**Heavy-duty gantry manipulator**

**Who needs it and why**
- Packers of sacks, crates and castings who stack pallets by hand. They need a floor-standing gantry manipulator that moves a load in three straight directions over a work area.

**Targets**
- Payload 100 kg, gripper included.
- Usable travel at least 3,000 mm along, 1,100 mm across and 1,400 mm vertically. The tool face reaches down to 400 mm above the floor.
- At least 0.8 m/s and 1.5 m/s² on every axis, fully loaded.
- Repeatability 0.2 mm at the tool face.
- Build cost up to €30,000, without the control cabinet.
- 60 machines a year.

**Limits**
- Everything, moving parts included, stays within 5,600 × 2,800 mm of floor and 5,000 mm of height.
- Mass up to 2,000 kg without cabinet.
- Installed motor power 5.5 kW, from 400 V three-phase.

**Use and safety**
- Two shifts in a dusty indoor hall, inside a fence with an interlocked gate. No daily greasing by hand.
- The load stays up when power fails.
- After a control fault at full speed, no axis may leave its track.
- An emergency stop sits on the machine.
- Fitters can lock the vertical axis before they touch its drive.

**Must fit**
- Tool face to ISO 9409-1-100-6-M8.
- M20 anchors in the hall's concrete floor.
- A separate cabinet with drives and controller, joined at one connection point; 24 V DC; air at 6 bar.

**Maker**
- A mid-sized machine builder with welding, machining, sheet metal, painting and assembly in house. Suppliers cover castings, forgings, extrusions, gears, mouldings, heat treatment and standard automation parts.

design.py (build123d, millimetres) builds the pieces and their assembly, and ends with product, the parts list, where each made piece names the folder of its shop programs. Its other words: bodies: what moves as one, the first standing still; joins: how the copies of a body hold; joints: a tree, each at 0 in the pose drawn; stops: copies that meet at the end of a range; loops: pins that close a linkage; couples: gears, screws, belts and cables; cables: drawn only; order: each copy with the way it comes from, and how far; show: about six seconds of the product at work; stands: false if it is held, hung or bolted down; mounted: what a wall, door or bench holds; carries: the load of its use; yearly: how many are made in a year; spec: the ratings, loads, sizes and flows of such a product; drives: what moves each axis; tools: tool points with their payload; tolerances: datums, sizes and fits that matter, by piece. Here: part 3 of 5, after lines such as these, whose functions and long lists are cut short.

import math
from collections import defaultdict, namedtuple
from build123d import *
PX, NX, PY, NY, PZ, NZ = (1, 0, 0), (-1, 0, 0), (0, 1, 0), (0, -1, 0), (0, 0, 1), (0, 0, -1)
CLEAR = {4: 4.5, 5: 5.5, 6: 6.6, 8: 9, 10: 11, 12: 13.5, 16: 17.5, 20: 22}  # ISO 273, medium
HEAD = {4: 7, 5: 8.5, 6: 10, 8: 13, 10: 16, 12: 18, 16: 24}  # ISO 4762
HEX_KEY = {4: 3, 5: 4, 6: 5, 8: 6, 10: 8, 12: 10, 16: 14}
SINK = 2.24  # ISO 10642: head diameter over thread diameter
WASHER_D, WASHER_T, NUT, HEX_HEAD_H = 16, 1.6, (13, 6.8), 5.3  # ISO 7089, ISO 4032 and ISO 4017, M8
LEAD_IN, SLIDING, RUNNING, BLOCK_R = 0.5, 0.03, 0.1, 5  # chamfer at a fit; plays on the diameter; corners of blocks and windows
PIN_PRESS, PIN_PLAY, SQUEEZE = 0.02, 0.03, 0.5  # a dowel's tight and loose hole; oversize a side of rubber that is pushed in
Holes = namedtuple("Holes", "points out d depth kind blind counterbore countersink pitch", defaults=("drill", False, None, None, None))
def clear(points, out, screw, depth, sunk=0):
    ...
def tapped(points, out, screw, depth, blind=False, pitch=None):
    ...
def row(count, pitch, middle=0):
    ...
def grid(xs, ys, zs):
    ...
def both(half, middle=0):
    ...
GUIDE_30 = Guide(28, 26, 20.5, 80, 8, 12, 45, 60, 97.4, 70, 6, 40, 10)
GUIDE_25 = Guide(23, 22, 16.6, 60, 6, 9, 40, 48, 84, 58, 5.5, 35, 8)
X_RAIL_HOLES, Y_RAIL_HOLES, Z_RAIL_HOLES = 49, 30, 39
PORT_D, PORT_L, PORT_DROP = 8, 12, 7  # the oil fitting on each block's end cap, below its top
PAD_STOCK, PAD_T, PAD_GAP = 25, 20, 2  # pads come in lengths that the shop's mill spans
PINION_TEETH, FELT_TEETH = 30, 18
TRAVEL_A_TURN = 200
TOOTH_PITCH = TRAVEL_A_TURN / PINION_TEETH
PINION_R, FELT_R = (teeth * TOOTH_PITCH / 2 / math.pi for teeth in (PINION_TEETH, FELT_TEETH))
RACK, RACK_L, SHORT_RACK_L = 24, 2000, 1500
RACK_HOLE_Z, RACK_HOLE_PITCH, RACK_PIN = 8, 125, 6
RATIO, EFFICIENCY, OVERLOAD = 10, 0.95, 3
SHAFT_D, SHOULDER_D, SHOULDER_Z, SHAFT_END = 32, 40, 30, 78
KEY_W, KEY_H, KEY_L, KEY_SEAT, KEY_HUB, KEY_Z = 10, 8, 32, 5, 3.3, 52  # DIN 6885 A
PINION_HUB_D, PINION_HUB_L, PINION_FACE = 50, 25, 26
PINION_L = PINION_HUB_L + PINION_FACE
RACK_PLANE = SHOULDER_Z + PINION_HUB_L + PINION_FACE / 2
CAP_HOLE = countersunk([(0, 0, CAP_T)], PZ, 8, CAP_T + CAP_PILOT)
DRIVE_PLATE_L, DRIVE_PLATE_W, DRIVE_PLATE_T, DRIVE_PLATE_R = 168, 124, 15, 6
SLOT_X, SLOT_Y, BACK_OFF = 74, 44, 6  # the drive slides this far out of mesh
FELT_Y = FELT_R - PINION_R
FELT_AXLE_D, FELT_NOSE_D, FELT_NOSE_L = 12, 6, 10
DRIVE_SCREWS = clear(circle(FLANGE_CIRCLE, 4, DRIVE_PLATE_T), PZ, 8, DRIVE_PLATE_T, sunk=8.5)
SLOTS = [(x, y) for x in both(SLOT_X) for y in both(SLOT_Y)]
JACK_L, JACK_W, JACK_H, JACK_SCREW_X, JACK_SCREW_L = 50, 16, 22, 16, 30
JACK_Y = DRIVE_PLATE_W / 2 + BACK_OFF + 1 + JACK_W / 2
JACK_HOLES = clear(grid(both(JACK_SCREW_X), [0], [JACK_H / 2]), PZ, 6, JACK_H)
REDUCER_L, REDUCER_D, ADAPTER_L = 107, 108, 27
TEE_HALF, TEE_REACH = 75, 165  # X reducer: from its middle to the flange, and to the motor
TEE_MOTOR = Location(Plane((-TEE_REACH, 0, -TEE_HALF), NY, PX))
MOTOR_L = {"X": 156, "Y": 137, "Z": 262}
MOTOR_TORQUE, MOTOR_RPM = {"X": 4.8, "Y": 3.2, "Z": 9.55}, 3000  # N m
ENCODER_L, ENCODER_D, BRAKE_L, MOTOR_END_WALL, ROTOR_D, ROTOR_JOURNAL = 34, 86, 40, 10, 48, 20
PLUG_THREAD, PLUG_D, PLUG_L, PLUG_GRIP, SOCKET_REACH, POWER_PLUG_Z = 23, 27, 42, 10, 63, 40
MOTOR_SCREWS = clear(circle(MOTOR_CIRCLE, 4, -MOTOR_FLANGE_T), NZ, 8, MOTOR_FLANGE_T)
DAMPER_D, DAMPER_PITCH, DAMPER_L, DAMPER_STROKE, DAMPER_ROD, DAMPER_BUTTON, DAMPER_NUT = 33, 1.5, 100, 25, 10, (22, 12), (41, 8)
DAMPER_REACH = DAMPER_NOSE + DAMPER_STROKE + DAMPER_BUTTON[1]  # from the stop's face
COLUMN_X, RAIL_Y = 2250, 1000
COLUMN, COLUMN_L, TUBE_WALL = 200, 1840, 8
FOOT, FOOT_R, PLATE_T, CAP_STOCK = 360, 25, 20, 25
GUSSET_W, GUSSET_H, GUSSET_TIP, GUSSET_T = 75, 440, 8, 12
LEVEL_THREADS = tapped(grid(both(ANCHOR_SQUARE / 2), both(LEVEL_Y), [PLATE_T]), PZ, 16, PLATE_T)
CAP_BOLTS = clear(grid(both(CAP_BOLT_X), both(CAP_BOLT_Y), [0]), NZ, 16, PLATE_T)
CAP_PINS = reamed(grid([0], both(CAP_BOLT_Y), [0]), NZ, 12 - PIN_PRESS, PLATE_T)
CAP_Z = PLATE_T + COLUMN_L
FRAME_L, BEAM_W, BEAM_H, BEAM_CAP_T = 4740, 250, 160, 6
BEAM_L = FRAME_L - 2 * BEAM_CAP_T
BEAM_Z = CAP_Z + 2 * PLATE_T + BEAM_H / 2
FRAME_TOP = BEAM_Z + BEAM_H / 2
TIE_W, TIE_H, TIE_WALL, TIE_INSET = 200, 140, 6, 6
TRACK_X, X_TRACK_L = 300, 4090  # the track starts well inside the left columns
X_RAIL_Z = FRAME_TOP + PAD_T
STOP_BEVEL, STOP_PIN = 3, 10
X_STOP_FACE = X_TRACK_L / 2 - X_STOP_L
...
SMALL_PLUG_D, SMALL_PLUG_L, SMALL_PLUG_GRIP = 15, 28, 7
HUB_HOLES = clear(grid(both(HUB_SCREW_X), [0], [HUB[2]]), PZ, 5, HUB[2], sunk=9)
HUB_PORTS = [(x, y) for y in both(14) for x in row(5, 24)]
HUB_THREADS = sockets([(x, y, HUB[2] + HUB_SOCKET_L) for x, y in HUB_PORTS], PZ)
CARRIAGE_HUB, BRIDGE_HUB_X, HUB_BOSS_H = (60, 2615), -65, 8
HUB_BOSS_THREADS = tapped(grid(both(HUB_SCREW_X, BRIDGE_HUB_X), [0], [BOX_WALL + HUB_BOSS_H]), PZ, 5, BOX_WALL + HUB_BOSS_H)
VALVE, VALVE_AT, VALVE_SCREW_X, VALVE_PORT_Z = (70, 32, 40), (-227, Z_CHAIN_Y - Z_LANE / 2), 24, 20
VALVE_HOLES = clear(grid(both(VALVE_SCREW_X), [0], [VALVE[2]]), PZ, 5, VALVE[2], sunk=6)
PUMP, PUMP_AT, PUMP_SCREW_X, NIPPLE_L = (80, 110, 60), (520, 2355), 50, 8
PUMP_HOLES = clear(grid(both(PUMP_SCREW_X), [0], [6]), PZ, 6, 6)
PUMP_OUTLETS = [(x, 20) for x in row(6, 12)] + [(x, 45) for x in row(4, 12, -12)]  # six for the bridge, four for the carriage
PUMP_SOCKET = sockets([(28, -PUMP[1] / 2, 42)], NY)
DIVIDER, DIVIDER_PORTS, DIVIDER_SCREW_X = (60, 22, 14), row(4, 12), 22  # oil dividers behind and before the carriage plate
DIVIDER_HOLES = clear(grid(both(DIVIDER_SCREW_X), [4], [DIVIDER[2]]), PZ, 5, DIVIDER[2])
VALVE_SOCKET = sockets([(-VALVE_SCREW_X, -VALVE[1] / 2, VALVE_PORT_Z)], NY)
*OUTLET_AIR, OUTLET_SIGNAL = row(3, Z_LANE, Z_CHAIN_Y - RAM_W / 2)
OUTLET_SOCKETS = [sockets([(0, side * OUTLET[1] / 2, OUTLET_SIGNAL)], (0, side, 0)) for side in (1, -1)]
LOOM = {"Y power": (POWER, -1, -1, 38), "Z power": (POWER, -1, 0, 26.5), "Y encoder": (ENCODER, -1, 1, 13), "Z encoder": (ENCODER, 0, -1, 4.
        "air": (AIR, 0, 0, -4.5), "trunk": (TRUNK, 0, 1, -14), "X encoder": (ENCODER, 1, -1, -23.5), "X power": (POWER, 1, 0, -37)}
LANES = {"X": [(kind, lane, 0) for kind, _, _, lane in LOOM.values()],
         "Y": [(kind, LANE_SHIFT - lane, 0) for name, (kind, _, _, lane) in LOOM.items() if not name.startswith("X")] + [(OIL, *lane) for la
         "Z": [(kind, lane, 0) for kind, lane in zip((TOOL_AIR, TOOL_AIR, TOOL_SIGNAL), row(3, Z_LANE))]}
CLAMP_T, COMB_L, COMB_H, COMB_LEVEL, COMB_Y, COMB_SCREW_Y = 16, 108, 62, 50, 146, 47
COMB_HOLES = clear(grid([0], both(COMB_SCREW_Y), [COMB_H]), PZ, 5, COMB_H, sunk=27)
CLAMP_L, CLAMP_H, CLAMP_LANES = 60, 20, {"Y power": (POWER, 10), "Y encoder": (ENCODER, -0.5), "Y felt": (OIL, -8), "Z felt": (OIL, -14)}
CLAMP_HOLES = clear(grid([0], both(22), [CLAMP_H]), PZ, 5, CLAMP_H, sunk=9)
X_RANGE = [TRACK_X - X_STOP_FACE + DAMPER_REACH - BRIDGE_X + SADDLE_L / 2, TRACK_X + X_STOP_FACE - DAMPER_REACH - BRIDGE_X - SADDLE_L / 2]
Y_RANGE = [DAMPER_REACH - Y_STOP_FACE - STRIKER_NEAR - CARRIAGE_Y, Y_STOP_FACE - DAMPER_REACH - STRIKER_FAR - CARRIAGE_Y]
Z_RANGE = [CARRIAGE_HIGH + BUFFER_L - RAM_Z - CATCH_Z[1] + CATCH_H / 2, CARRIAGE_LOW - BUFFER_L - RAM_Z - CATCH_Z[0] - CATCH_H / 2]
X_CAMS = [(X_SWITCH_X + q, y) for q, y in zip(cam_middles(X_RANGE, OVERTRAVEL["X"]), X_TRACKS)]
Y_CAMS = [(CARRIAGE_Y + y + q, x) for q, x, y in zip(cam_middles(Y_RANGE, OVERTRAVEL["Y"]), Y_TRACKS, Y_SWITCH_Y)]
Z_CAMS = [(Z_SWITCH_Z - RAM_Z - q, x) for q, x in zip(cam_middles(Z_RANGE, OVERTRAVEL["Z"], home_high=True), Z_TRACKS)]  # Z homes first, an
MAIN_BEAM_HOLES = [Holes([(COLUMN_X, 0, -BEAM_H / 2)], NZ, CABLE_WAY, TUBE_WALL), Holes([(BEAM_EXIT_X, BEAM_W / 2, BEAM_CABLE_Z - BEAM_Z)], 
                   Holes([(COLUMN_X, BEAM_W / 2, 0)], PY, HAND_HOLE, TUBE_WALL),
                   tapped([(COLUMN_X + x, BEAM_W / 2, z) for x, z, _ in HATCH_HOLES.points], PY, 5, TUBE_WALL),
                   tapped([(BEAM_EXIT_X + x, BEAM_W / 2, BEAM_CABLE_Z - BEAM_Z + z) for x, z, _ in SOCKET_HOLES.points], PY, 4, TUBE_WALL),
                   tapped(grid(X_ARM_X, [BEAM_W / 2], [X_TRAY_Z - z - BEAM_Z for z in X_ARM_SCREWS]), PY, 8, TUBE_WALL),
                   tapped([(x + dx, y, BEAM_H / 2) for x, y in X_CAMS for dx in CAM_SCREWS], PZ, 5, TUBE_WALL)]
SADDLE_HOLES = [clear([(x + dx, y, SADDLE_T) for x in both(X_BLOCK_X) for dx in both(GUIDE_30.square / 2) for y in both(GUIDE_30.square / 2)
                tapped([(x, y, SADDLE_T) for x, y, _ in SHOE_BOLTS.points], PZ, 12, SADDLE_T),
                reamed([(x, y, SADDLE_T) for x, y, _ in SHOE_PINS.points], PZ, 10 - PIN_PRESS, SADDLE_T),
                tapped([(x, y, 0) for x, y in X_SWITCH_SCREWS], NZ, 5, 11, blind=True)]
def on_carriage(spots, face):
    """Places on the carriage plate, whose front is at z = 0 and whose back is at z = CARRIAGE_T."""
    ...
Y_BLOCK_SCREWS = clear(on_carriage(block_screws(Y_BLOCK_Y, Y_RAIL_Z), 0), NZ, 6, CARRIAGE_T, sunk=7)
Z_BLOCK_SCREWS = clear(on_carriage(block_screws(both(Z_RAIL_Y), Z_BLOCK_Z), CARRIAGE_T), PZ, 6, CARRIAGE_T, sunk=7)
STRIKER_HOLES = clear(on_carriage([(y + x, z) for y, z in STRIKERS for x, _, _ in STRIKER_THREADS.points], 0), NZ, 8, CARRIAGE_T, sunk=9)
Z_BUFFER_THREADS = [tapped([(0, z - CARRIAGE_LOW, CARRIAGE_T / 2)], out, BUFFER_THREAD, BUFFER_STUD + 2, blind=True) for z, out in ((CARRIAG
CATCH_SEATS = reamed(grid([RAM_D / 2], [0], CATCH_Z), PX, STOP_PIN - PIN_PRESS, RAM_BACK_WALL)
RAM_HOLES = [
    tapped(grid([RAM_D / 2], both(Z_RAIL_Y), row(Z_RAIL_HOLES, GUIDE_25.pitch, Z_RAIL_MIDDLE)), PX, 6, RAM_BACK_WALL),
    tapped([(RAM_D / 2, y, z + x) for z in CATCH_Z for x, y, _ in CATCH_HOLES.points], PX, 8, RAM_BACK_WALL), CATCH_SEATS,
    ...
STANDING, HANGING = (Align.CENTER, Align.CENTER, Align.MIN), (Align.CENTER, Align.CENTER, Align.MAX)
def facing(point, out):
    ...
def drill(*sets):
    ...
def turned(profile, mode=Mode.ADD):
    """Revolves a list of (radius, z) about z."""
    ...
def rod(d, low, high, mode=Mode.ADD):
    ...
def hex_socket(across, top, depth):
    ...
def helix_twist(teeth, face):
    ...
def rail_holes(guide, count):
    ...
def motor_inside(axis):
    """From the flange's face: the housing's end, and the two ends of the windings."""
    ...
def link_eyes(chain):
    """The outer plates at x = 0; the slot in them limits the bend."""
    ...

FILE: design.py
def link_pins(chain, x):
    """The inner plates, each with a pin and a stop peg."""
    face = chain.w / 2 - LINK_PLATE - LINK_PLAY
    for side, y in ((1, face), (-1, LINK_PLATE - face)):
        with BuildSketch(Plane.XZ.offset(-y)) as plate:
            with Locations((x, 0)):
                Circle(chain.h / 2)
                Rectangle(chain.h / 2 + 1, chain.h, align=(Align.MAX, Align.CENTER))
        extrude(plate.sketch, LINK_PLATE)
        for d, ahead in ((LINK_PIN, 0), (LINK_PEG, chain.h / 2 - PEG_INSET)):
            with Locations(facing((x + ahead, side * face, 0), (0, side, 0))):
                Cylinder(d / 2, LINK_PLATE, align=STANDING)


def link_frame(chain, back, front, bar, rise=0, dividers=()):
    with BuildSketch(Plane.YZ.offset(back)) as frame:
        Rectangle(chain.w, chain.h + 2 * rise)
        Rectangle(chain.w - 4 * LINK_PLATE - 2 * LINK_PLAY, chain.h - 2 * bar, mode=Mode.SUBTRACT)
        for y in dividers:
            with Locations((y, 0)):
                Rectangle(2, chain.h)
    extrude(frame.sketch, front - back)


def end_threads(chain, x, rise=0):
    return [tapped(grid([x], both(END_SCREW_Y), [side * (chain.h / 2 + rise)]), (0, 0, side), 6, LINK_FLOOR + rise) for side in (-1, 1)]


def make_chain_link(chain):
    with BuildPart() as link:
        link_frame(chain, chain.h / 2 + 1, chain.pitch - chain.h / 2 - 1, LINK_BAR, dividers=chain.dividers)
        link_eyes(chain)
        link_pins(chain, chain.pitch)
    return link.part


def make_chain_fixed_end(chain):
    with BuildPart() as end:
        link_frame(chain, -END_L, -chain.h / 2 - 1, LINK_FLOOR)
        link_pins(chain, 0)
        drill(*end_threads(chain, -END_SCREW_X))
    return end.part


def make_chain_moving_end(chain, flange=False):
    with BuildPart() as end:
        link_frame(chain, chain.h / 2 + 1, END_L, LINK_FLOOR, END_RISE)
        link_eyes(chain)
        if flange:
            with BuildSketch(Plane.YZ.offset(END_L)):
                RectangleRounded(END_FLANGE_W, END_FLANGE_H, BLOCK_R)
                Rectangle(chain.w, chain.h, mode=Mode.SUBTRACT)
            extrude(amount=-END_FLANGE_T)
            drill(END_FLANGE_HOLES)
        else:
            drill(*end_threads(chain, END_SCREW_X, END_RISE))
    return end.part


def make_cable_grip(axis):
    """The strain relief in each end bracket. It is slit for laying the cables in"""
    chain = CHAINS[axis]
    with BuildPart() as grip:
        with BuildSketch(Plane.YZ):
            Rectangle(chain.w - 4 * LINK_PLATE - 2 * LINK_PLAY + 2 * SQUEEZE, chain.h - 2 * LINK_FLOOR + 2 * SQUEEZE)
            for (d, _), lane, inward in LANES[axis]:
                with Locations((lane, inward)):
                    Circle(d / 2, mode=Mode.SUBTRACT)
        extrude(amount=GRIP_L / 2, both=True)
    return grip.part


def cable_clamp(length, height, ways, screws):
    with BuildPart() as clamp:
        Box(CLAMP_T, length, height, align=STANDING)
        drill(screws, *[Holes([(CLAMP_T / 2, y, z)], PX, d, CLAMP_T) for d, y, z in ways])
    return clamp.part


def make_cable_comb():
    return cable_clamp(COMB_L, COMB_H, [(d, lane, COMB_LEVEL + inward) for (d, _), lane, inward in LANES["Y"] if inward >= 0], COMB_HOLES)


def make_cable_clamp():
    return cable_clamp(CLAMP_L, CLAMP_H, [(d, lane, CLAMP_H / 2) for (d, _), lane in CLAMP_LANES.values()], CLAMP_HOLES)


# ---------------------------------------------------------------- Bought: electrics and air


def lid_spots(size, z):
    return grid(both((size[0] - LID_BOSS) / 2 - 2), both((size[1] - LID_BOSS) / 2 - 2), [z])


def lid_threads(size):
    return tapped(lid_spots(size, size[2] - LID_T), PZ, 5, 14, blind=True)


def enclosure(size):
    length, width, height = size
    with BuildPart() as box:
        with BuildSketch():
            RectangleRounded(length, width, BOX_R)
        extrude(amount=height - LID_T)
        with BuildSketch(Plane.XY.offset(BOX_WALL)):
            Rectangle(length - 2 * BOX_WALL, width - 2 * BOX_WALL)
            with Locations(*lid_spots(size, 0)):
                RectangleRounded(LID_BOSS, LID_BOSS, 4, mode=Mode.SUBTRACT)
        extrude(amount=height, mode=Mode.SUBTRACT)
        drill(lid_threads(size))
    return box.part


def window(point, out, across, length, width):
    with BuildSketch(Plane(point, across, out)) as opening:
        RectangleRounded(length, width, BLOCK_R)
    extrude(opening.sketch, -BOX_WALL, mode=Mode.SUBTRACT)


def make_lid(size, holes=()):
    with BuildPart() as lid:
        with BuildSketch():
            RectangleRounded(size[0], size[1], BOX_R)
        extrude(amount=LID_T)
        chamfer(lid.edges().group_by(Axis.Z)[-1], 2)
        drill(clear(lid_spots(size, LID_T), PZ, 5, LID_T), *holes)
    return lid.part


def make_base_box():
    with BuildPart() as box:
        add(enclosure(BASE_BOX))
        window((-BASE_BOX[0] / 2, 0, SOCKET_OUT), NX, PY, *SOCKET_WINDOW)
        drill(BASE_BOX_HOLES, Holes([(0, 0, BOX_WALL)], PZ, CABLE_WAY, BOX_WALL), SOCKET_THREADS, EARTH_HOLE)
    return box.part


def make_bridge_box():
    with BuildPart() as box:
        add(enclosure(BRIDGE_BOX))
        with Locations(*HUB_BOSS_THREADS.points):
            Cylinder(7, HUB_BOSS_H, align=HANGING)
        window((-BRIDGE_BOX[0] / 2, 0, LOOM_Z - BRIDGE_BOX_Z), NX, PY, *BRIDGE_BOX_WINDOW)
        window(BOX_SIDE_WINDOW, NY, PX, *SOCKET_WINDOW)
        drill(BRIDGE_BOX_HOLES, HUB_BOSS_THREADS, BOX_FRONT_THREADS, BOX_SIDE_HOLE, BOX_SIDE_THREADS)
    return box.part


def make_base_connector():
    """A bulkhead housing with modules for motor power, encoders, fieldbus, the stop circuit and air."""
    length, width = SOCKET_WINDOW
    with BuildPart() as socket:
        with BuildSketch():
            RectangleRounded(SOCKET_L, SOCKET_W, BLOCK_R)
        extrude(amount=BOX_WALL)
        with BuildSketch():
            RectangleRounded(length + 8, width + 8, BLOCK_R)
        extrude(amount=SOCKET_H)
        with Locations((0, 0, SOCKET_H)):
            Box(length, width, SOCKET_H / 2, align=HANGING, mode=Mode.SUBTRACT)
        with Locations((0, 0, SOCKET_H / 2)):
            with GridLocations(15, 0, 4, 1):
                Box(14, width - 8, 8, align=STANDING)
        drill(SOCKET_HOLES)
    return socket.part


def make_connector_hood():
    """The plug that latches on to such a housing; the cables leave at its top."""
    length, width = SOCKET_WINDOW
    with BuildPart() as hood:
        with BuildSketch(Plane.XY.offset(SOCKET_H)):
            RectangleRounded(length + 8, width + 8, BLOCK_R)
        extrude(amount=HOOD_H)
        chamfer(hood.edges().group_by(Axis.Z)[-1], 3)
        with Locations((0, 0, SOCKET_H)):
            Box(length - RUNNING, width - RUNNING, 6, align=HANGING)
    return hood.part


def make_stop_button():
    with BuildPart() as body:
        rod(STOP_COLLAR, 0, STOP_COLLAR_H)
        fillet(body.edges().group_by(Axis.Z)[-1], 1.2)
        rod(STOP_THREAD, -STOP_THREAD_L, 0)
    return body.part


def make_stop_head():
    with BuildPart() as head:
        rod(STOP_HEAD, STOP_RISE - STOP_HEAD_H, STOP_RISE)
        fillet(head.edges().group_by(Axis.Z)[-1], STOP_HEAD_H / 2)
        rod(18, STOP_COLLAR_H, STOP_RISE - STOP_HEAD_H)
    return head.part


def make_stop_contacts():
    with BuildPart() as contacts:
        Box(STOP_COLLAR, STOP_COLLAR, 6, align=HANGING)
        with GridLocations(10, 0, 2, 1):
            Box(9.7, 38, STOP_DEEP - STOP_THREAD_L, align=HANGING)
    return contacts.part


def make_ring_nut(thread, across, height):
    with BuildPart() as nut:
        with BuildSketch():
            RegularPolygon(across / 2, 6, major_radius=False)
            Circle(thread / 2, mode=Mode.SUBTRACT)
        extrude(amount=height)
    return nut.part


def make_cable_bush(d, length):
    """Two barbed ribs hold it in its hole."""
    with BuildPart() as bush:
        rod(d, -length, 0)
        chamfer(bush.edges().group_by(Axis.Z)[0], 1)
        with Locations((0, 0, -1.5), (0, 0, -4)):
            Cone(d / 2, d / 2 + SQUEEZE, 1.5, align=HANGING)
        rod(d + 2 * BUSH_WALL, 0, BUSH_FLANGE_T)
        rod(d - 2 * BUSH_WALL, -length, BUSH_FLANGE_T, Mode.SUBTRACT)
        fillet(bush.edges().filter_by(GeomType.CIRCLE).sort_by(SortBy.RADIUS)[:2], 2)
    return bush.part


def make_riser_grip():
    """A slit grommet that holds each cable where it comes up from the column."""
    with BuildPart() as grip:
        add(make_cable_bush(CABLE_WAY, BUSH_L))
        rod(CABLE_WAY - 2, 1 - BUSH_L, 0)
        drill(*[Holes([(-across * BUNDLE, -level * BUNDLE, 0)], PZ, d, BUSH_L) for (d, _), across, level, _ in LOOM.values()])
    return grip.part


def make_earth_lug():
    with BuildPart() as lug:
        with BuildSketch():
            Circle(LUG_D / 2)
            Rectangle(LUG_REACH, LUG_D / 2, align=(Align.MAX, Align.CENTER))
            Circle(CLEAR[6] / 2, mode=Mode.SUBTRACT)
        extrude(amount=LUG_T)
        with Locations((-LUG_REACH, 0, 0)):
            Cylinder(LUG_D / 4, LUG_H, align=STANDING)
    return lug.part


def make_switch():
    """Its sensing face is at z = 0."""
    with BuildPart() as switch:
        rod(SWITCH_D, 0, SWITCH_THREAD)
        rod(SWITCH_D - 2, SWITCH_THREAD, SWITCH_L)
        chamfer(switch.edges().group_by(Axis.Z)[-1], 2)
    return switch.part


def make_io_block():
    with BuildPart() as block:
        with BuildSketch():
            RectangleRounded(*HUB[:2], 8)
        extrude(amount=HUB[2])
        with Locations(*[(x, y, HUB[2]) for x, y in HUB_PORTS]):
            Cylinder(SMALL_PLUG_D / 2 + 1, HUB_SOCKET_L, align=STANDING)
        drill(HUB_HOLES, HUB_THREADS)
    return block.part


def make_valve():
    length, _, height = VALVE
    with BuildPart() as valve:
        Box(*VALVE, align=STANDING)
        fillet(valve.edges().filter_by(Axis.Z), 3)
        with Locations(facing((0, 0, height), PZ), *[facing((length / 2, y, VALVE_PORT_Z), PX) for y in both(Z_LANE / 2)]):
            Cylinder(6, NIPPLE_L, align=STANDING)  # push-in fittings
        drill(VALVE_HOLES, VALVE_SOCKET)
    return valve.part


def make_oil_pump():
    width, height, _ = PUMP
    with BuildPart() as pump:
        Box(*PUMP, align=STANDING)
        fillet(pump.edges().group_by(Axis.Z)[-1], 6)
        with BuildSketch():
            SlotCenterToCenter(2 * PUMP_SCREW_X, 20)
        extrude(amount=PUMP_HOLES.depth)
        with Locations(*[facing((x, -height / 2, z), NY) for x, z in PUMP_OUTLETS]):
            Cylinder(4.5, NIPPLE_L, align=STANDING)
        drill(PUMP_HOLES, PUMP_SOCKET)
    return pump.part


def make_oil_divider():
    """One inlet on top, and four outlets along a side."""
    with BuildPart() as divider:
        Box(*DIVIDER, align=STANDING)
        with Locations(facing((0, 0, DIVIDER[2]), PZ), *[facing((x, -DIVIDER[1] / 2, PORT_DROP), NY) for x in DIVIDER_PORTS]):
            Cylinder(PORT_D / 2, NIPPLE_L, align=STANDING)
        drill(DIVIDER_HOLES)
    return divider.part


def make_tool_outlet():
    """Two push-in couplings and an M12 socket for the gripper, on its underside."""
    with BuildPart() as outlet:
        Box(*OUTLET, align=STANDING)
        fillet(outlet.edges().filter_by(Axis.Y), 3)
        with Locations(*[facing((0, side * OUTLET[1] / 2, z), (0, side, 0)) for side in (-1, 1) for z in OUTLET_AIR]):
            Cylinder(6, NIPPLE_L, align=STANDING)
        drill(OUTLET_HOLES, *OUTLET_SOCKETS)
    return outlet.part


# ---------------------------------------------------------------- Bought: fasteners


def shank(d, length):
    turned([(0, 0), (0, -length), (d / 2 - 0.6, -length), (d / 2, 0.6 - length), (d / 2, 0)])


def make_cap_screw(d, length):
    with BuildPart() as screw:
        rod(HEAD[d], 0, d)
        chamfer(screw.edges().group_by(Axis.Z)[-1], d / 10)
        shank(d, length)
        hex_socket(HEX_KEY[d], d, 0.55 * d)
    return screw.part


def make_hex_screw(d, length):
    with BuildPart() as screw:
        with BuildSketch():
            RegularPolygon(NUT[0] / 2, 6, major_radius=False)
        extrude(amount=HEX_HEAD_H)
        shank(d, length)
    return screw.part


def make_sunk_screw(d, length):
    with BuildPart() as screw:
        shank(d, length)
        Cone(d / 2, SINK * d / 2, (SINK - 1) * d / 2, align=HANGING)
        hex_socket(HEX_KEY[d] - 1 - (d > 8), 0, 0.44 * d)
    return screw.part


def make_button_screw(d, length):
    with BuildPart() as screw:
        rod(1.9 * d, 0, 0.55 * d)
        fillet(screw.edges().group_by(Axis.Z)[-1], 0.47 * d)
        shank(d, length)
        hex_socket(HEX_KEY[d] - 1, 0.55 * d, 0.33 * d)
    return screw.part


def make_set_screw(d, length):
    with BuildPart() as screw:
        shank(d, length)
        hex_socket(d / 2, 0, 0.6 * d)
    return screw.part


def make_dowel(d, length):
    with BuildPart() as pin:
        rod(d, 0, length)
        chamfer(pin.edges().filter_by(GeomType.CIRCLE), d / 10)
    return pin.part


def make_washer():
    with BuildPart() as washer:
        rod(WASHER_D, 0, WASHER_T)
        Hole(4.2)
    return washer.part


def make_key():
    with BuildPart() as key:
        with BuildSketch():
            SlotOverall(KEY_L, KEY_W)
        extrude(amount=KEY_H)
    return key.part


# ---------------------------------------------------------------- Where every copy goes, and in what order

SITE = Rot(0, 0, 90)  # all sizes above are along the machine's own axes; its X runs along the floor's y
PLACES, BODIES = defaultdict(list), defaultdict(list)
JOINS, JOINTS, COUPLES, LOOPS, STOPS, DRIVES, CABLES = [], [], [], [], [], [], []


def seat(origin, x, z):
    return Location(Plane(origin, x, z))


def at(place, point=(0, 0, 0)):
    return (place * Pos(*point)).position


def toward(place, way):
    return at(place, way) - at(place)


def plain(vector):
    return [round(value, 4) + 0 for value in vector]


def world(vector):
    return plain(at(SITE, vector))


def join(kind, these, those):
    JOINS.extend([a, b, kind] for a in these for b in those)


def hinge(name, on, place, way=PZ, **more):
    JOINTS.append({"name": name, "type": "hinge", "on": on, "moves": name, "at": world(at(place)), "axis": world(toward(place, way)), **more})


class Bench:
    """A group that is built up step by step. `put` takes its way in the frame of the piece, `step` and `take` in the machine's."""

    def __init__(self, name, body):
        self.name, self.body, self.steps, self.copies = name, body, [], []

    def copy(self, piece, place, body=None):
        PLACES[piece].append(place)
        self.copies.append(f"{piece}-{len(PLACES[piece])}")
        BODIES[body or self.body].append(self.copies[-1])
        return self.copies[-1]

    def step(self, names, way, travel=60):
        self.steps.append({"put": names, "from": world(way), "travel": travel})
        return names

    def put(self, piece, *places, way=PZ, travel=60, body=None):
        names, sides = [self.copy(piece, place, body) for place in places], defaultdict(list)
        for name, place in zip(names, places):
            sides[tuple(plain(toward(place, way)))].append(name)
        for side, together in sides.items():
            self.step(together, side, travel)
        return names

    def screw(self, d, length, holes, *places, kind="Screw", body=None):
        sunk = holes.counterbore[1] if holes.counterbore else 0
        spots = [place * facing(point, holes.out) * Pos(0, 0, -sunk) for place in places for point in holes.points]
        return self.put(f"{kind} M{d}x{length}", *spots, travel=length + sunk + 5, body=body)

    def dowel(self, d, length, holes, sunk, *places):
        spots = [place * facing(point, holes.out) * Pos(0, 0, -sunk - length) for place in places for point in holes.points]
        return self.put(f"Dowel {d}x{length}", *spots, travel=length + 5)

    def take(self, group, way=PZ, travel=60, path=None):
        self.steps.append({"group": group.name, "steps": group.steps})
        moves = {"path": [world(move) for move in path]} if path else {"from": world(way), "travel": travel}
        self.steps.append({"put": [f"@{group.name}"], **moves})
        self.copies += group.copies

    def pads(self, piece, middle, way=PZ):
        return self.put(piece, *[middle * Pos(x, 0, 0) for x in row(PADS[piece].count, PADS[piece].pitch)], way=way)

    def racks(self, start, lengths, screw_l=25):
        """Each is clamped down on its ledge, and then screwed."""
        names = []
        for k, length in enumerate(lengths):
            place = start * Pos(sum(lengths[:k]), 0, 0)
            names += self.put("Rack" if length == RACK_L else "Short rack", place)
            self.screw(6, screw_l, rack_holes(length)[0], place)
        return names

    def blocks(self, axis, places, way, travel, body):
        """They run on from one end of their rails. Gives the mouths of their oil fittings."""
        guide = GUIDE_30 if axis == "X" else GUIDE_25
        self.step([self.copy(f"{axis} guide block", place, body) for place in places], way, travel)
        return [at(place, (guide.block_l / 2 + PORT_L, 0, guide.height - PORT_DROP)) for place in places]

    def dampers(self, bore, *stops):
        """Each is locked in its stop by a nut at either face. Gives their rods."""
        faces, rods = [stop * seat(bore.points[0], PZ, PX) for stop in stops], []
        for face in faces:
            damper = Bench(f"shock absorber {len(PLACES['Shock absorber']) + 1}", self.body)
            rods += damper.step([damper.copy("Shock absorber", face), damper.copy("Shock absorber rod", face)], PZ)[1:]
            damper.put("Shock absorber nut", face * Pos(0, 0, -bore.depth - DAMPER_NUT[1]), way=NZ, travel=30)
            self.take(damper, toward(face, NZ), bore.depth + DAMPER_REACH + 5)
        self.put("Shock absorber nut", *faces, travel=DAMPER_REACH + 5)
        return rods

    def connector(self, place):
        self.step([self.copy("Base connector", place), self.copy("Connector hood", place)], toward(place, PZ), 20)
        self.screw(4, 8, SOCKET_HOLES, place)

    def rails(self, axis, guide, count, *places):
        self.put(f"{axis} rail", *places)
        self.screw(guide.screw, 20 if axis == "Y" else 25, rail_holes(guide, count), *places)

    def cams(self, *places):
        self.put("Switch cam", *places)
        self.screw(5, 16, CAM_HOLES, *places, kind="Sunk screw")

    def switches(self, depth, *faces):
        """Each is screwed in until its gap is right, and locked by a nut on the far side of its bracket."""
        self.put("Switch", *faces, travel=SWITCH_L + 5)
        self.put("Switch nut", *[face * Pos(0, 0, depth) for face in faces], travel=SWITCH_L)

    def plug(self, socket, place):
        self.put("M12 plug", place * facing(socket.points[0], socket.out), travel=10)

    def io_block(self, place, ports):
        self.put("I/O block", place)
        self.screw(5, 25, HUB_HOLES, place)
        self.put("M12 plug", *[place * Pos(*HUB_PORTS[k], HUB[2] + HUB_SOCKET_L) for k in ports], travel=20)


def motor_plugs(axis, face):
    return [face * facing((0, PLUG_GRIP - SOCKET_REACH, z), NY) for z in (-POWER_PLUG_Z, ENCODER_L / 2 - MOTOR_L[axis])]


def fit_motor(bench, axis, face, reducer):
    rotor, end = f"{axis} rotor", motor_inside(axis)[0]
    parts = [bench.copy(f"{axis} motor", face), bench.copy(f"{axis} motor stator", face), bench.copy(f"{axis} motor rotor", face, rotor),
             bench.copy(f"{axis} motor encoder", face * Pos(0, 0, end))]
    if axis == "Z":
        parts.append(bench.copy("Z motor brake", face * Pos(0, 0, end + MOTOR_END_WALL * 2)))
    bench.step(parts, toward(face, NZ))
    bench.screw(8, 25, MOTOR_SCREWS, face)
    join("clamp", [parts[2]], [reducer[1]])
    hinge(rotor, bench.body, face)
    COUPLES.append({"follows": rotor, "drive": f"{axis} shaft", "ratio": RATIO, "between": reducer[1:], "unit": True})
    rated = round(MOTOR_TORQUE[axis] * RATIO * EFFICIENCY / PINION_R * 1000, -1)
    DRIVES.append({"joint": axis, "by": [parts[0], parts[2]], "rated": rated, "peak": OVERLOAD * rated, "speed": MOTOR_RPM / RATIO * TRAVEL_A_TURN / 60, "brake": axis == "Z"})


def fit_drive_plate(bench, drive):
    bench.put("Drive plate", drive, travel=SHAFT_END + 5)
    bench.screw(8, 20, DRIVE_SCREWS, drive)


def in_mesh(drive, rack, teeth, face, x=0):
    """The turn that puts a tooth of the wheel at x into a gap of the rack."""
    gap = at(drive.inverse() * rack).X - x
    return Rot(0, 0, (360 * gap / TOOTH_PITCH / teeth - 90 - helix_twist(teeth, face) / 2) % (360 / teeth))


def fit_pinion(bench, axis, shaft):
    body, end = f"{axis} shaft", shaft * Pos(0, 0, SHOULDER_Z + PINION_L)
    bench.put("Key", shaft * seat((SHAFT_D / 2 - KEY_SEAT, 0, KEY_Z), PZ, PX), travel=10, body=body)
    pinion = bench.put("Pinion", end * Pos(0, 0, -PINION_FACE), body=body)
    bench.put("Pinion cap", end, travel=10, body=body)
    bench.screw(8, 25, CAP_HOLE, end, kind="Sunk screw", body=body)
    return pinion[0]


def roll(body, axis, drive, teeth, between):
    """Couples a wheel to the axis along whose rack it rolls."""
    sense = toward(drive, PX).dot(Vector(RACK_MOVES[axis]))
    COUPLES.append({"follows": body, "drive": axis, "ratio": round(sense * 360 / teeth / TOOTH_PITCH, 4), "between": between})

def fit_felt(bench, axis, drive, start, rack, side):
    axle, body = drive * Pos(side * SLOT_X, FELT_Y, 0), f"{axis} felt {sum(name.startswith(f'{axis} felt') for name in BODIES) + 1}"
    wheel = axle * in_mesh(drive, start, FELT_TEETH, RACK, side * SLOT_X) * Pos(0, 0, RACK_PLANE - RACK / 2)
    parts = bench.step([bench.copy("Felt axle", axle), bench.copy("Felt pinion", wheel, body)], toward(drive, PZ), 30)
    hinge(body, bench.body, wheel)
    roll(body, axis, drive, FELT_TEETH, [parts[1], rack])
    return axle * facing((0, 0, -FELT_NOSE_L), NZ)


def clamp_drive(bench, drive, out):
    """Four screws in slots hold a drive, with hexagon heads for a spanner beside the rack; the jack screw pushes it toward the rack to set the tooth play."""
    face = DRIVE_PLATE_T * (out == PZ)
    spots = [drive * facing((x, y, face), out) for x, y in SLOTS]
    bench.put("Washer M8", *spots, travel=10)
    bench.put("Hex screw M8x30", *[spot * Pos(0, 0, WASHER_T) for spot in spots], travel=35)


def fit_jack_blocks(bench, *blocks):
    bench.put("Jack block", *blocks)
    bench.screw(6, 30, JACK_HOLES, *blocks)


def fit_jack_screws(bench, *blocks):
    bench.put(f"Set screw M8x{JACK_SCREW_L}", *[block * facing((0, DRIVE_PLATE_W / 2 + JACK_SCREW_L - JACK_Y, 0), PY) for block in blocks], travel=JACK_SCREW_L)
    bench.put("Nut M8", *[block * seat((0, JACK_W / 2, 0), PX, PY) for block in blocks], travel=10)


def fit_jack(bench, drive, out):
    block = drive * seat((0, JACK_Y, JACK_H / 2 if out == PZ else DRIVE_PLATE_T - JACK_H / 2), PX if out == PZ else NX, out)
    fit_jack_blocks(bench, block)
    fit_jack_screws(bench, block)


def planetary_drive(axis, drive, start, rack, side):
    bench, face, shaft = Bench(f"{axis} drive", "carriage"), drive * Pos(0, 0, -REDUCER_L), drive * in_mesh(drive, start, PINION_TEETH, PINION_FACE)
    reducer = bench.step([bench.copy("Reducer", drive), bench.copy("Reducer input", face, f"{axis} rotor"), bench.copy("Reducer output", shaft, f"{axis} shaft")], PZ)
    fit_drive_plate(bench, drive)
    hinge(f"{axis} shaft", "carriage", drive)
    roll(f"{axis} shaft", axis, drive, PINION_TEETH, [fit_pinion(bench, axis, shaft), rack])
    fit_motor(bench, axis, face, reducer)
    return bench, face, fit_felt(bench, axis, drive, start, rack, side)


def chain_headings(chain, rolled=0):
    """The heading of each link when the loop has rolled so many links toward the fixed end."""
    count = chain.fixed + 180 // chain.turn - 1 + chain.moving
    headings = [min(max(chain.turn * (k + 1 - chain.fixed + rolled), 0), 180) for k in range(count)]
    excess = sum(chain.pitch * math.sin(math.radians(h)) for h in headings) - chain_span(chain)
    lean = math.degrees(math.asin(excess / chain.pitch / headings.count(180)))
    return [h + lean * (h == 180) for h in headings]


def chain_places(axis):
    """The fixed end, every link, and the moving end."""
    chain = CHAINS[axis]
    places, pin = [CHAIN_SEATS[axis]], CHAIN_SEATS[axis]
    for heading in [*chain_headings(chain), 180]:
        places.append(pin * Rot(0, -heading, 0))
        pin = pin * Pos(chain.pitch * math.cos(math.radians(heading)), 0, chain.pitch * math.sin(math.radians(heading)))
    return places


def chain_bends(chain, rolled=0):
    headings = chain_headings(chain, rolled)
    return [b - a for a, b in zip([0, *headings], headings)]


def fit_chain(bench, axis):
    chain, (start, *links, end) = CHAINS[axis], chain_places(axis)
    for place, side, body, which in zip((start, end), (-1, 1), ENDS[axis], ("fixed", "moving")):
        grip = bench.put(f"{axis} cable grip", place * Pos(side * (END_L - GRIP_L / 2), 0, 0), way=(-side, 0, 0), body=body)
        join("press", grip, [f"{axis} chain {which} end-1"])
    bodies = [ENDS[axis][0], *[f"{axis} link {k + 1}" for k in range(len(links))]]
    names = [bench.copy(f"{axis} chain link", place, body) for place, body in zip(links, bodies[1:])]
    bench.steps += [{"put": names[k::2], "in_place": "opened"} for k in (0, 1)]
    for on, body, place, bend in zip(bodies, bodies[1:], links, chain_bends(chain)):
        back = 0 if on == bodies[0] and axis != "Z" else -PEG_PLAY  # the first link lies on its tray
        hinge(body, on, place, NY, range=plain((back - bend, chain.turn + PEG_PLAY - bend)), limp=True)
    LOOPS.append({"between": [bodies[-1], ENDS[axis][1]], "at": world(at(end)), "axis": world(toward(end, NY))})


RACK_MOVES = {"X": NX, "Y": NY, "Z": PZ}  # as seen from the drive, when the axis advances
ENDS = {"X": ("frame", "bridge"), "Y": ("bridge", "carriage"), "Z": ("carriage", "ram")}
CHAIN_SEATS = {"X": seat((CHAIN_START["X"], X_CHAIN_Y, LOOM_Z - chain_span(CHAINS["X"])), NX, PZ),
               "Y": seat((Y_CHAIN_X, CHAIN_START["Y"], LOOM_Z), NY, PZ),
               "Z": seat((Z_CHAIN_BACK, CARRIAGE_Y + Z_CHAIN_Y, Z_CHAIN_START), PZ, NX)}
SIDES = (1, -1)  # far, near
for axis, way, travel, where in (("X", PX, X_RANGE, (BRIDGE_X, RAIL_Y, X_RAIL_Z)), ("Y", PY, Y_RANGE, (Y_SEAT_X, CARRIAGE_Y, BRIDGE_Z)), ("Z", PZ, Z_RANGE, (RAM_X, CARRIAGE_Y, BAR_Z))):
    JOINTS.append({"name": axis, "type": "slide", "on": ENDS[axis][0], "moves": ENDS[axis][1], "at": world(where), "axis": world(way), "range": travel})

# Columns: MAG fillet welds all round, then paint
site, CORNERS = Bench("site", "frame"), [Pos(x * COLUMN_X, y * RAIL_Y, 0) for x in SIDES for y in SIDES]
for k, corner in enumerate(CORNERS):
    column = Bench(f"column {k + 1}", "frame")
    foot = column.put("Foot plate", corner)
    post = column.put("Column" if k else "Cable column", corner * Pos(0, 0, PLATE_T))
    join("weld", post, foot + column.put("Column cap", corner * Pos(0, 0, CAP_Z)))
    join("weld", column.put("Gusset", *[corner * Rot(0, 0, turn) * seat((COLUMN / 2, GUSSET_T / 2, PLATE_T), PX, NY) for turn in range(0, 360, 90)], way=PX), foot + post)
    site.take(column)
site.put("Set screw M16x40", *[corner * Pos(x, y, 40) for corner in CORNERS for x, y, _ in LEVEL_THREADS.points])
CAPS = [corner * Pos(0, 0, CAP_Z) for corner in CORNERS]

# The frame is welded in one piece; its pads and seats are milled afterwards
frame, BEAMS = Bench("welded frame", "frame"), [Pos(0, side * RAIL_Y, BEAM_Z) for side in SIDES]
beams = frame.put("Main beam", BEAMS[0])
ties = frame.put("End tie", *[seat((x, 0, FRAME_TOP - TIE_INSET - TIE_H / 2), PY, PZ) for x in both(COLUMN_X)], way=NX)
beams += frame.put("Auxiliary beam", BEAMS[1], way=NY)
join("weld", ties, beams)
X_PADS = [Pos(TRACK_X, side * RAIL_Y, FRAME_TOP) for side in SIDES]
X_STOP_PADS = [place * seat((end * X_STOP_FACE, 0, 0), (-end, 0, 0), PZ) for place in X_PADS for end in (-1, 1)]
x_stop_pads = []
for side, beam, place, rail_pad, stop_pads in zip(SIDES, beams, BEAMS, X_PADS, (X_STOP_PADS[:2], X_STOP_PADS[2:])):
    welded = frame.put("Beam cap", *[place * seat((end * BEAM_L / 2, 0, 0), PY, (end, 0, 0)) for end in SIDES])
    welded += frame.put("Beam seat", *[place * Pos(x, 0, -BEAM_H / 2 - PLATE_T) for x in both(COLUMN_X)], way=NZ)
    welded += frame.pads("X rail pad", rail_pad)
    welded += frame.pads("X rack bar", seat((X_RACK_START + sum(X_RACKS) / 2, side * (RACK_BAR_Y + PAD_T), X_RACK_Z), (side, 0, 0), (0, -side, 0)), PY)
    x_stop_pads += frame.put("X stop pad", *stop_pads)
    join("weld", welded + x_stop_pads[-2:], [beam])
join("press", frame.put("Riser grip", BEAMS[0] * seat(MAIN_BEAM_HOLES[0].points[0], PX, NZ)), beams[:1])

# The frame lands on bare caps. With its screws loose, one column after the other is shifted until its two dowels go in from below;
# the building's anchors are drilled through the feet after that
site.take(frame)
site.screw(16, 40, CAP_BOLTS, *CAPS)
for k, cap in enumerate(CAPS):
    for point in CAP_PINS.points:
        join("press", site.dowel(12, 40, CAP_PINS._replace(points=[point]), 0, cap), [f"Column cap-{k + 1}"])
BEAM_SOCKET, HATCH_SEAT = (BEAMS[0] * seat(holes.points[0], NX, PY) for holes in MAIN_BEAM_HOLES[1:3])
site.connector(BEAM_SOCKET)
site.put("Hatch", HATCH_SEAT)
site.screw(5, 10, HATCH_HOLES, HATCH_SEAT, kind="Button screw")

X_RAILS = [place * Pos(0, 0, PAD_T) for place in X_PADS]
site.rails("X", GUIDE_30, X_RAIL_HOLES, *X_RAILS)
for k, rail in enumerate(X_RAILS):
    join("press", site.put("Rail cap", *[rail * Pos(*point) for point in rail_holes(GUIDE_30, X_RAIL_HOLES).points], travel=10), [f"X rail-{k + 1}"])
X_RACK_SEATS = [seat((X_RACK_START + sum(X_RACKS) * (side > 0), side * (RACK_BAR_Y - RACK / 2), X_RACK_Z), (-side, 0, 0), PZ) for side in SIDES]
x_racks = [site.racks(start, X_RACKS)[int(at(start.inverse(), (X_SHAFT_X, 0, 0)).X // RACK_L)] for start in X_RACK_SEATS]
site.cams(*[Pos(x, RAIL_Y + y, FRAME_TOP) for x, y in X_CAMS])
x_ports = site.blocks("X", [seat((BRIDGE_X + end * X_BLOCK_X, side * RAIL_Y, X_RAIL_Z), (-end, 0, 0), PZ) for side in SIDES for end in (-1, 1)], NX, X_TRACK_L / 2, "bridge")
X_STOPS = [place * Pos(0, 0, PAD_T) for place in X_STOP_PADS]
for place, name in zip(X_STOP_PADS, x_stop_pads):
    join("press", site.dowel(STOP_PIN, 30, X_STOP_PAD_HOLES[1], -16, place), [name])
site.put("X stop", *X_STOPS)
site.screw(12, 40, X_STOP_HOLES, *X_STOPS)
x_buffers = site.dampers(X_STOP_BORE, *X_STOPS)

tray = Bench("X tray", "frame")
X_ARMS = [seat((x, RAIL_Y + BEAM_W / 2, X_TRAY_Z), NX, NZ) for x in X_ARM_X]
X_TRAY = Pos(sum(X_TRAY_SPAN) / 2, X_CHAIN_Y, X_TRAY_Z)
join("weld", tray.put("X tray", X_TRAY), tray.put("X tray arm", *X_ARMS))
tray.put("X chain fixed end", CHAIN_SEATS["X"])
tray.screw(6, 10, X_TRAY_HOLES, X_TRAY)
site.take(tray, PY)
site.screw(8, 16, X_ARM_HOLES, *X_ARMS)

# The connector box on the far right column
BASE = seat((COLUMN_X, RAIL_Y + COLUMN / 2, BASE_BOX_Z), NX, PY)
SOCKET, BASE_LID = BASE * seat((-BASE_BOX[0] / 2, 0, SOCKET_OUT), NY, NX), BASE * Pos(0, 0, BASE_BOX[2] - LID_T)
STOP_BUTTON = BASE_LID * Pos(*STOP_HOLE.points[0])
base_box = site.put("Base box", BASE)
site.screw(5, 12, BASE_BOX_HOLES, BASE)
join("press", site.put("Cable bush", BASE * Pos(0, 0, BOX_WALL), travel=20), base_box)
EARTH = BASE * Pos(*EARTH_HOLE.points[0])
site.put("Earth lug", EARTH)
site.put("Screw M6x12", EARTH * Pos(0, 0, LUG_T), travel=20)
site.put("Base connector", SOCKET)
site.screw(4, 8, SOCKET_HOLES, SOCKET)
lid = Bench("base lid", "frame")
lid.put("Base box lid", BASE_LID)
lid.step([lid.copy("Stop button", STOP_BUTTON), lid.copy("Stop button head", STOP_BUTTON)], PY)
lid.put("Stop button nut", STOP_BUTTON * Pos(0, 0, -LID_T - STOP_NUT[1]), way=NZ)
lid.put("Stop button contacts", STOP_BUTTON * Pos(0, 0, -STOP_THREAD_L), way=NZ)
site.take(lid, PY)
site.screw(5, 16, clear(lid_spots(BASE_BOX, LID_T), PZ, 5, LID_T), BASE_LID)

# Saddles. The far one takes its dowels on the bench, lying on the press's anvil, so that no guide block bears that force
site.body, SADDLES = "bridge", [Pos(BRIDGE_X, side * RAIL_Y, SADDLE_Z) for side in SIDES]
saddle = Bench("far saddle", "bridge")
saddles = saddle.put("Saddle", SADDLES[0])
join("press", saddle.dowel(10, 30, SADDLE_HOLES[2], -SHOE_T, SADDLES[0]), saddles)
saddle.put("X switch plate", SADDLES[0] * Pos(0, 0, -CLIP_T), way=NZ)
saddle.screw(5, 12, X_SWITCH_PLATE_HOLES[0], SADDLES[0] * Pos(0, 0, -CLIP_T))
X_SWITCHES = [seat((X_SWITCH_X, RAIL_Y + y, FRAME_TOP + CAM_T + SWITCH_GAP), PX, PZ) for y in X_TRACKS]
saddle.switches(SADDLE_Z - FRAME_TOP - CAM_T - SWITCH_GAP, *X_SWITCHES)
site.take(saddle)
saddles += site.put("Saddle", SADDLES[1])
site.screw(8, 20, SADDLE_HOLES[0], *SADDLES)
STOPS += [{"joint": "X", "at": end, "between": [saddles[0], buffer]} for end, buffer in zip(X_RANGE, x_buffers)]

# The girder is welded lying on its top. The bottom flange closes it last, so the diaphragms only bear on that
girder, GIRDER = Bench("girder", "bridge"), seat((BRIDGE_X, 0, BRIDGE_BOTTOM), PY, PZ)
top = girder.put("Bridge top", GIRDER * Pos(0, 0, BRIDGE_H - BRIDGE_T))
front = girder.put("Bridge front", seat((BRIDGE_FRONT, 0, BRIDGE_BOTTOM), PY, PX), way=NZ)
diaphragms = girder.put("Diaphragm", *[seat((BRIDGE_X, y - BRIDGE_T / 2, BRIDGE_Z), PX, PY) for y in DIAPHRAGM_Y], way=PY)
ends = girder.put("Bridge far end", Pos(BRIDGE_X, BRIDGE_L / 2, BRIDGE_BOTTOM), way=PY) + girder.put("Bridge near end", seat((BRIDGE_X, -BRIDGE_L / 2, BRIDGE_BOTTOM), NX, PZ), way=PY)
back = girder.put("Bridge back", seat((BRIDGE_BACK - BRIDGE_T, 0, BRIDGE_BOTTOM), PY, PX))
bottom = girder.put("Bridge bottom", GIRDER, way=NZ)
join("weld", diaphragms + ends, top + front + back)
join("weld", bottom + top, front + back)
join("weld", ends, bottom)
shoes = girder.put("Far shoe", SADDLES[0] * Pos(0, 0, SADDLE_T), way=NZ) + girder.put("Near shoe", SADDLES[1] * Pos(0, 0, SADDLE_T), way=NZ)
join("weld", shoes, front + back)
hangers = girder.put("Far hanger", *[seat((X_SHAFT_X, y, X_SHAFT_Z), NX, PY) for y in (TEE_HALF, X_FLANGE_Y)], way=NX)
hangers += girder.put("Drive hanger", seat((X_SHAFT_X, -X_FLANGE_Y, X_SHAFT_Z), PX, NY), way=PX)
join("weld", hangers, back)
for side, hanger in zip(SIDES, hangers[1:]):
    y, z = side * (X_FLANGE_Y - HANGER_T), X_SHAFT_Z + HANGER_TOP - BRACE_T
    gusset = girder.put("Hanger gusset", seat((BRIDGE_BACK, y, z + BRACE_T * (side < 0)), (0, -side, 0), (0, 0, side)), way=PY)
    cheek = girder.put("Hanger cheek", seat((BRIDGE_BACK + BRACE_W - BRACE_T * (side > 0), y, z), (0, -side, 0), (side, 0, 0)), way=(0, 0, side))
    join("weld", gusset, back + [hanger])
    join("weld", cheek, gusset + [hanger])
Y_PADS = [seat((BRIDGE_FRONT, 0, z), NY, NX) for z in Y_RAIL_Z]
Y_STOP_PADS = [seat((BRIDGE_FRONT, end * Y_STOP_FACE, Y_STOP_Z), (0, -end, 0), NX) for end in (-1, 1)]
y_stop_pads = girder.put("Y stop pad", *Y_STOP_PADS)
join("weld", y_stop_pads + girder.pads("Y rail pad", Y_PADS[0]) + girder.pads("Y rail pad", Y_PADS[1])
     + girder.pads("Y rack pad", seat((BRIDGE_FRONT, Y_RACK_START + sum(Y_RACKS) / 2, Y_RACK_Z), PY, NX)), front)

# X drive: one motor at mid-span turns both pinions. The couplings are drawn tight last, with the bridge on its racks
bridge = Bench("bridge", "bridge")
bridge.take(girder)
TEE, X_DRIVES = seat((X_SHAFT_X, TEE_HALF, X_SHAFT_Z), NX, PY), [seat((X_SHAFT_X, side * X_FLANGE_Y, X_SHAFT_Z), (-side, 0, 0), (0, side, 0)) for side in SIDES]
tee = Bench("X drive", "bridge")
reducer = tee.step([tee.copy("Angle reducer", TEE), tee.copy("Angle reducer input", TEE * TEE_MOTOR, "X rotor"), tee.copy("Angle reducer output", TEE, "X shaft")], PZ)
fit_drive_plate(tee, TEE)
hinge("X shaft", "bridge", TEE)
fit_motor(tee, "X", TEE * TEE_MOTOR, reducer)
tee.put("M23 plug", *motor_plugs("X", TEE * TEE_MOTOR), travel=20)
bridge.take(tee, NZ, 2 * HANGER_ARCH)
clamp_drive(bridge, TEE, PZ)
fit_jack(bridge, TEE, PZ)
x_felts = []
for side, drive, start, rack in zip(SIDES, X_DRIVES, X_RACK_SEATS, x_racks):
    line = seat((X_SHAFT_X, 0, X_SHAFT_Z), PX, (0, side, 0))
    inner = bridge.put("Coupling", line * Pos(0, 0, COUPLING_Y[0]), body="X shaft")
    cross = bridge.put("Cross shaft", line * Pos(0, 0, COUPLING_Y[0] + COUPLING_L / 2 - COUPLING_GRIP), body="X shaft")
    outer = bridge.put("Coupling", line * Pos(0, 0, COUPLING_Y[1]), body="X shaft")
    unit, spindle = Bench(f"pinion unit {side}", "bridge"), Bench(f"pinion spindle {side}", "bridge")
    shaft = drive * in_mesh(drive, start, PINION_TEETH, PINION_FACE)
    stub = spindle.put("Pinion shaft", shaft, body="X shaft")
    for z, way in zip(BEARING_Z, (NZ, PZ)):
        rings = [spindle.copy("Bearing inner ring", drive * Pos(0, 0, z), "X shaft"), spindle.copy("Bearing outer ring", drive * Pos(0, 0, z))]
        join("press", spindle.step(rings, toward(drive, way), STUB_END)[:1], stub)
        if way == NZ:
            spindle.put("Bearing spacer", drive * Pos(0, 0, z + BEARING_W), travel=STUB_END + SPACER_L)
    unit.put("Bearing housing", drive)
    unit.take(spindle, toward(drive, NZ), SHAFT_END + HOUSING_L + 5)
    cover = drive * Pos(0, 0, BEARING_Z[0] - BEARING_COVER_T)
    unit.put("Bearing cover", cover, way=NZ)
    unit.screw(5, 16, BEARING_COVER_HOLES, cover)
    fit_drive_plate(unit, drive)
    pinion = fit_pinion(unit, "X", shaft)
    if side > 0:
        roll("X shaft", "X", drive, PINION_TEETH, [pinion, rack])
    bridge.take(unit, path=[toward(drive, PZ) * (COUPLING_GRIP + 5), (0, 0, -2 * HANGER_ARCH)])
    clamp_drive(bridge, drive, PZ)
    fit_jack(bridge, drive, PZ)
    join("clamp", inner, cross + reducer[2:])
    join("clamp", outer, cross + stub)
    x_felts.append(fit_felt(bridge, "X", drive, start, rack, -side))

bridge.rails("Y", GUIDE_25, Y_RAIL_HOLES, *[place * Pos(0, 0, PAD_T) for place in Y_PADS])
Y_RACK_SEAT = seat((Y_SEAT_X - RACK / 2, Y_RACK_START + sum(Y_RACKS), Y_RACK_Z), NY, NZ)
y_racks = bridge.racks(Y_RACK_SEAT, Y_RACKS)
bridge.cams(*[seat((x, y, BRIDGE_TOP), PY, PZ) for y, x in Y_CAMS])
y_ports = bridge.blocks("Y", [seat((Y_SEAT_X, CARRIAGE_Y + y, z), way, NX) for y, way in zip(Y_BLOCK_Y, (PY, NY)) for z in Y_RAIL_Z], PY, BRIDGE_L / 3, "carriage")
Y_STOPS = [place * Pos(0, 0, Y_STOP_PAD_T) for place in Y_STOP_PADS]
for place, name in zip(Y_STOP_PADS, y_stop_pads):
    join("press", bridge.dowel(STOP_PIN, 30, Y_STOP_PAD_HOLES[1], -21, place), [name])
site.take(bridge)
site.screw(12, 30, SHOE_BOLTS, *[place * Pos(0, 0, SADDLE_T) for place in SADDLES])
y_buffers = []
for k, place in enumerate(Y_STOPS):
    stop = Bench(f"Y stop {k + 1}", "bridge")
    stop.put("Y stop", place)
    y_buffers += stop.dampers(Y_STOP_BORE, place)
    site.take(stop, NX)
site.screw(10, 40, Y_STOP_HOLES, *Y_STOPS)

tray = Bench("Y tray", "bridge")
Y_ARMS = [seat((BRIDGE_BACK, y, Y_TRAY_Z - ARM_T), NY, PZ) for y in Y_ARM_Y]
Y_TRAY = seat((Y_CHAIN_X, sum(Y_TRAY_SPAN) / 2, Y_TRAY_Z), PY, PZ)
join("weld", tray.put("Y tray", Y_TRAY), tray.put("Y tray arm", *Y_ARMS, way=NZ))
tray.put("Y chain fixed end", CHAIN_SEATS["Y"])
tray.screw(6, 10, Y_TRAY_HOLES, Y_TRAY)
site.take(tray, PX, 200)
site.screw(6, 12, Y_ARM_HOLES, *Y_ARMS)
OILER = seat((BRIDGE_BACK, *PUMP_AT), PY, PX)
site.put("Oil pump", OILER)
site.screw(6, 12, PUMP_HOLES, OILER)
site.plug(PUMP_SOCKET, OILER)

BOX, BOX_SHELF = Pos(BRIDGE_BOX_X, X_CHAIN_Y, BRIDGE_BOX_Z), Pos(BRIDGE_BOX_X, BRIDGE_L / 2, BOX_SHELF_Z)
BRIDGE_HUB = BOX * Pos(BRIDGE_HUB_X, 0, BOX_WALL + HUB_BOSS_H)
shelf = site.put("Box shelf", BOX_SHELF, way=PY)
site.screw(6, 12, BOX_SHELF_HOLES[0], BOX_SHELF)
join("press", site.put("Small cable bush", BOX_SHELF * facing(BOX_SHELF_HOLES[1].points[0], NY) * Pos(0, 0, ARM_T), travel=15), shelf)
bridge_box = site.put("Bridge box", BOX)
inside = BOX * Pos(0, BOX_WALL, 0)
join("press", site.put("Small cable bush", inside * facing(BOX_SIDE_HOLE.points[0], PY), travel=15), bridge_box)
BOX_SOCKET = BOX * seat(BOX_SIDE_WINDOW, PX, NY)
site.connector(BOX_SOCKET)
site.screw(5, 10, BRIDGE_BOX_HOLES, BOX)
site.io_block(BRIDGE_HUB, (2, 3, 4, 5, 7, 9))
site.put("X chain moving end", chain_places("X")[-1], way=NX)
site.screw(5, 16, END_FLANGE_HOLES, chain_places("X")[-1])
site.put("Bridge box lid", BOX * Pos(0, 0, BRIDGE_BOX[2] - LID_T))
site.screw(5, 16, clear(lid_spots(BRIDGE_BOX, BRIDGE_BOX[2]), PZ, 5, LID_T), BOX)

# Ram, built on the bench with its guide blocks
ram, RAM = Bench("ram", "ram"), Pos(RAM_X, CARRIAGE_Y, RAM_Z)
ram_tube = ram.put("Ram", RAM)
ram.rails("Z", GUIDE_25, Z_RAIL_HOLES, *[RAM * seat((RAM_D / 2, y, Z_RAIL_MIDDLE), PZ, PX) for y in both(Z_RAIL_Y)])
z_ports = ram.blocks("Z", [seat((RAM_X + RAM_D / 2, CARRIAGE_Y + y, z), way, PX) for y in both(Z_RAIL_Y) for z, way in zip(Z_BLOCK_Z, (PZ, NZ))], PZ, RAM_L / 2, "carriage")
Z_RACK_SEAT = RAM * seat((Z_RACK_X, -RAM_W / 2, Z_RACK_START + sum(Z_RACKS)), NZ, NY)
z_racks = ram.racks(Z_RACK_SEAT, Z_RACKS, 30)
join("press", ram.dowel(RACK_PIN, 35, rack_holes(RACK_L)[1], 0, Z_RACK_SEAT), z_racks)  # one pin, so that steel and aluminium may grow apart
ram.cams(*[RAM * seat((x, -RAM_W / 2, z), PZ, NY) for z, x in Z_CAMS])
CATCHES = [RAM * seat((RAM_D / 2, 0, z), PZ, PX) for z in CATCH_Z]
join("press", ram.dowel(STOP_PIN, 30, CATCH_SEATS, -17, RAM), ram_tube)
catches = ram.put("Catch", *CATCHES)
ram.screw(8, 60, CATCH_HOLES, *CATCHES)
RAM_TOP, RAM_FOOT = RAM * Pos(0, 0, RAM_L), RAM * Pos(0, 0, -RAM_FOOT_T)
ram.put("Ram cap", RAM_TOP)
ram.screw(8, 25, RAM_CAP_HOLES, RAM_TOP, kind="Sunk screw")
join("press", ram.dowel(RAM_PIN, 35, RAM_HOLES[-1], -23, RAM), ram_tube)
ram.put("Ram foot", RAM_FOOT, way=NZ)
ram.put("Tool flange", RAM_FOOT, way=NZ)
ram.screw(10, 80, TOOL_SCREWS, RAM_FOOT, kind="Sunk screw")
STRAPS = [seat((Z_CHAIN_X, CARRIAGE_Y + RAM_W / 2, z), PZ, PY) for z in STRAP_Z]
ram.put("Cable duct", Pos(Z_CHAIN_X, CARRIAGE_Y + (RAM_W + DUCT_W) / 2, DUCT_SPAN[0]), way=PY)
ram.put("Duct strap", *STRAPS, travel=DUCT_W + 10)

ram.screw(5, 12, STRAP_HOLES, *STRAPS)
ram.screw(4, 8, STRAP_TOP_HOLE, *STRAPS, kind="Button screw")
TOOL_OUTLET = seat((Z_CHAIN_X, CARRIAGE_Y + RAM_W / 2, OUTLET_Z), NX, PY)
ram.put("Tool outlet", TOOL_OUTLET)
ram.screw(5, 50, OUTLET_HOLES, TOOL_OUTLET)
ram.plug(OUTLET_SOCKETS[0], TOOL_OUTLET)

# The carriage takes both drives and the ram, and is then hung on the Y blocks; each pinion passes its rack out of mesh
carriage, PLATE = Bench("carriage", "carriage"), seat((CARRIAGE_FRONT, CARRIAGE_Y, CARRIAGE_LOW), PY, PX)
plate = carriage.put("Carriage plate", PLATE)
strikers = []
for y, z in STRIKERS:
    striker, place = Bench(f"striker {len(strikers) + 1}", "carriage"), seat((CARRIAGE_BACK, CARRIAGE_Y + y, z), PY, PX)
    strikers += striker.put("Striker", place)
    join("press", striker.dowel(STOP_PIN, 30, STRIKER_PIN, -15, place), strikers[-1:])
    carriage.take(striker, PX)
Y_PUSH_SEATS = [seat((CARRIAGE_BACK + JACK_H / 2, CARRIAGE_Y + y, z), PY, PX) for y, z in Y_PUSHERS]
Z_PUSH_SEATS = [seat((CARRIAGE_FRONT - JACK_H / 2, CARRIAGE_Y + y, z), PZ, NX) for y, z in Z_PUSHERS]
fit_jack_blocks(carriage, *Y_PUSH_SEATS, *Z_PUSH_SEATS)
carriage.screw(8, 30, STRIKER_HOLES, PLATE)
z_buffers = carriage.put("Buffer", *[PLATE * facing(holes.points[0], holes.out) for holes in Z_BUFFER_THREADS], travel=20)
join("press", carriage.put("Cable bush", PLATE * facing(on_carriage([CABLE_HOLE], 0)[0], NZ)), plate)
Y_DRIVE_SEAT = seat((CARRIAGE_FRONT - DRIVE_PLATE_T, CARRIAGE_Y + Y_DRIVE[0], Y_DRIVE[1]), NY, PX)
Z_DRIVE_SEAT = seat((CARRIAGE_FRONT, CARRIAGE_Y + Z_DRIVE[0], Z_DRIVE[1]), NZ, NX)
y_drive, y_face, y_felt = planetary_drive("Y", Y_DRIVE_SEAT, Y_RACK_SEAT, y_racks[0], -1)
z_drive, z_face, z_felt = planetary_drive("Z", Z_DRIVE_SEAT, Z_RACK_SEAT, z_racks[0], 1)
carriage.take(y_drive, NX, SHAFT_END + DRIVE_PLATE_T)
clamp_drive(carriage, Y_DRIVE_SEAT, NZ)
carriage.take(z_drive, path=[(0, -BACK_OFF, 0), (-REDUCER_L - MOTOR_L["Z"] - 5, 0, 0)])
clamp_drive(carriage, Z_DRIVE_SEAT, PZ)
fit_jack(carriage, Z_DRIVE_SEAT, PZ)
carriage.take(ram, path=[(0, BACK_OFF, 0), (-COVER_D, 0, 0)])
carriage.screw(6, 25, Z_BLOCK_SCREWS, PLATE)
fit_jack_screws(carriage, *Z_PUSH_SEATS)  # the Z blocks are pushed home and drawn tight on the bench, while the plate's back is open
site.body = "carriage"
site.take(carriage, path=[(0, 0, -BACK_OFF), (-2 * BRIDGE_W, 0, 0)])
site.screw(6, 25, Y_BLOCK_SCREWS, PLATE)
fit_jack_screws(site, *Y_PUSH_SEATS)  # they push the blocks home before their screws are drawn tight
fit_jack(site, Y_DRIVE_SEAT, NZ)
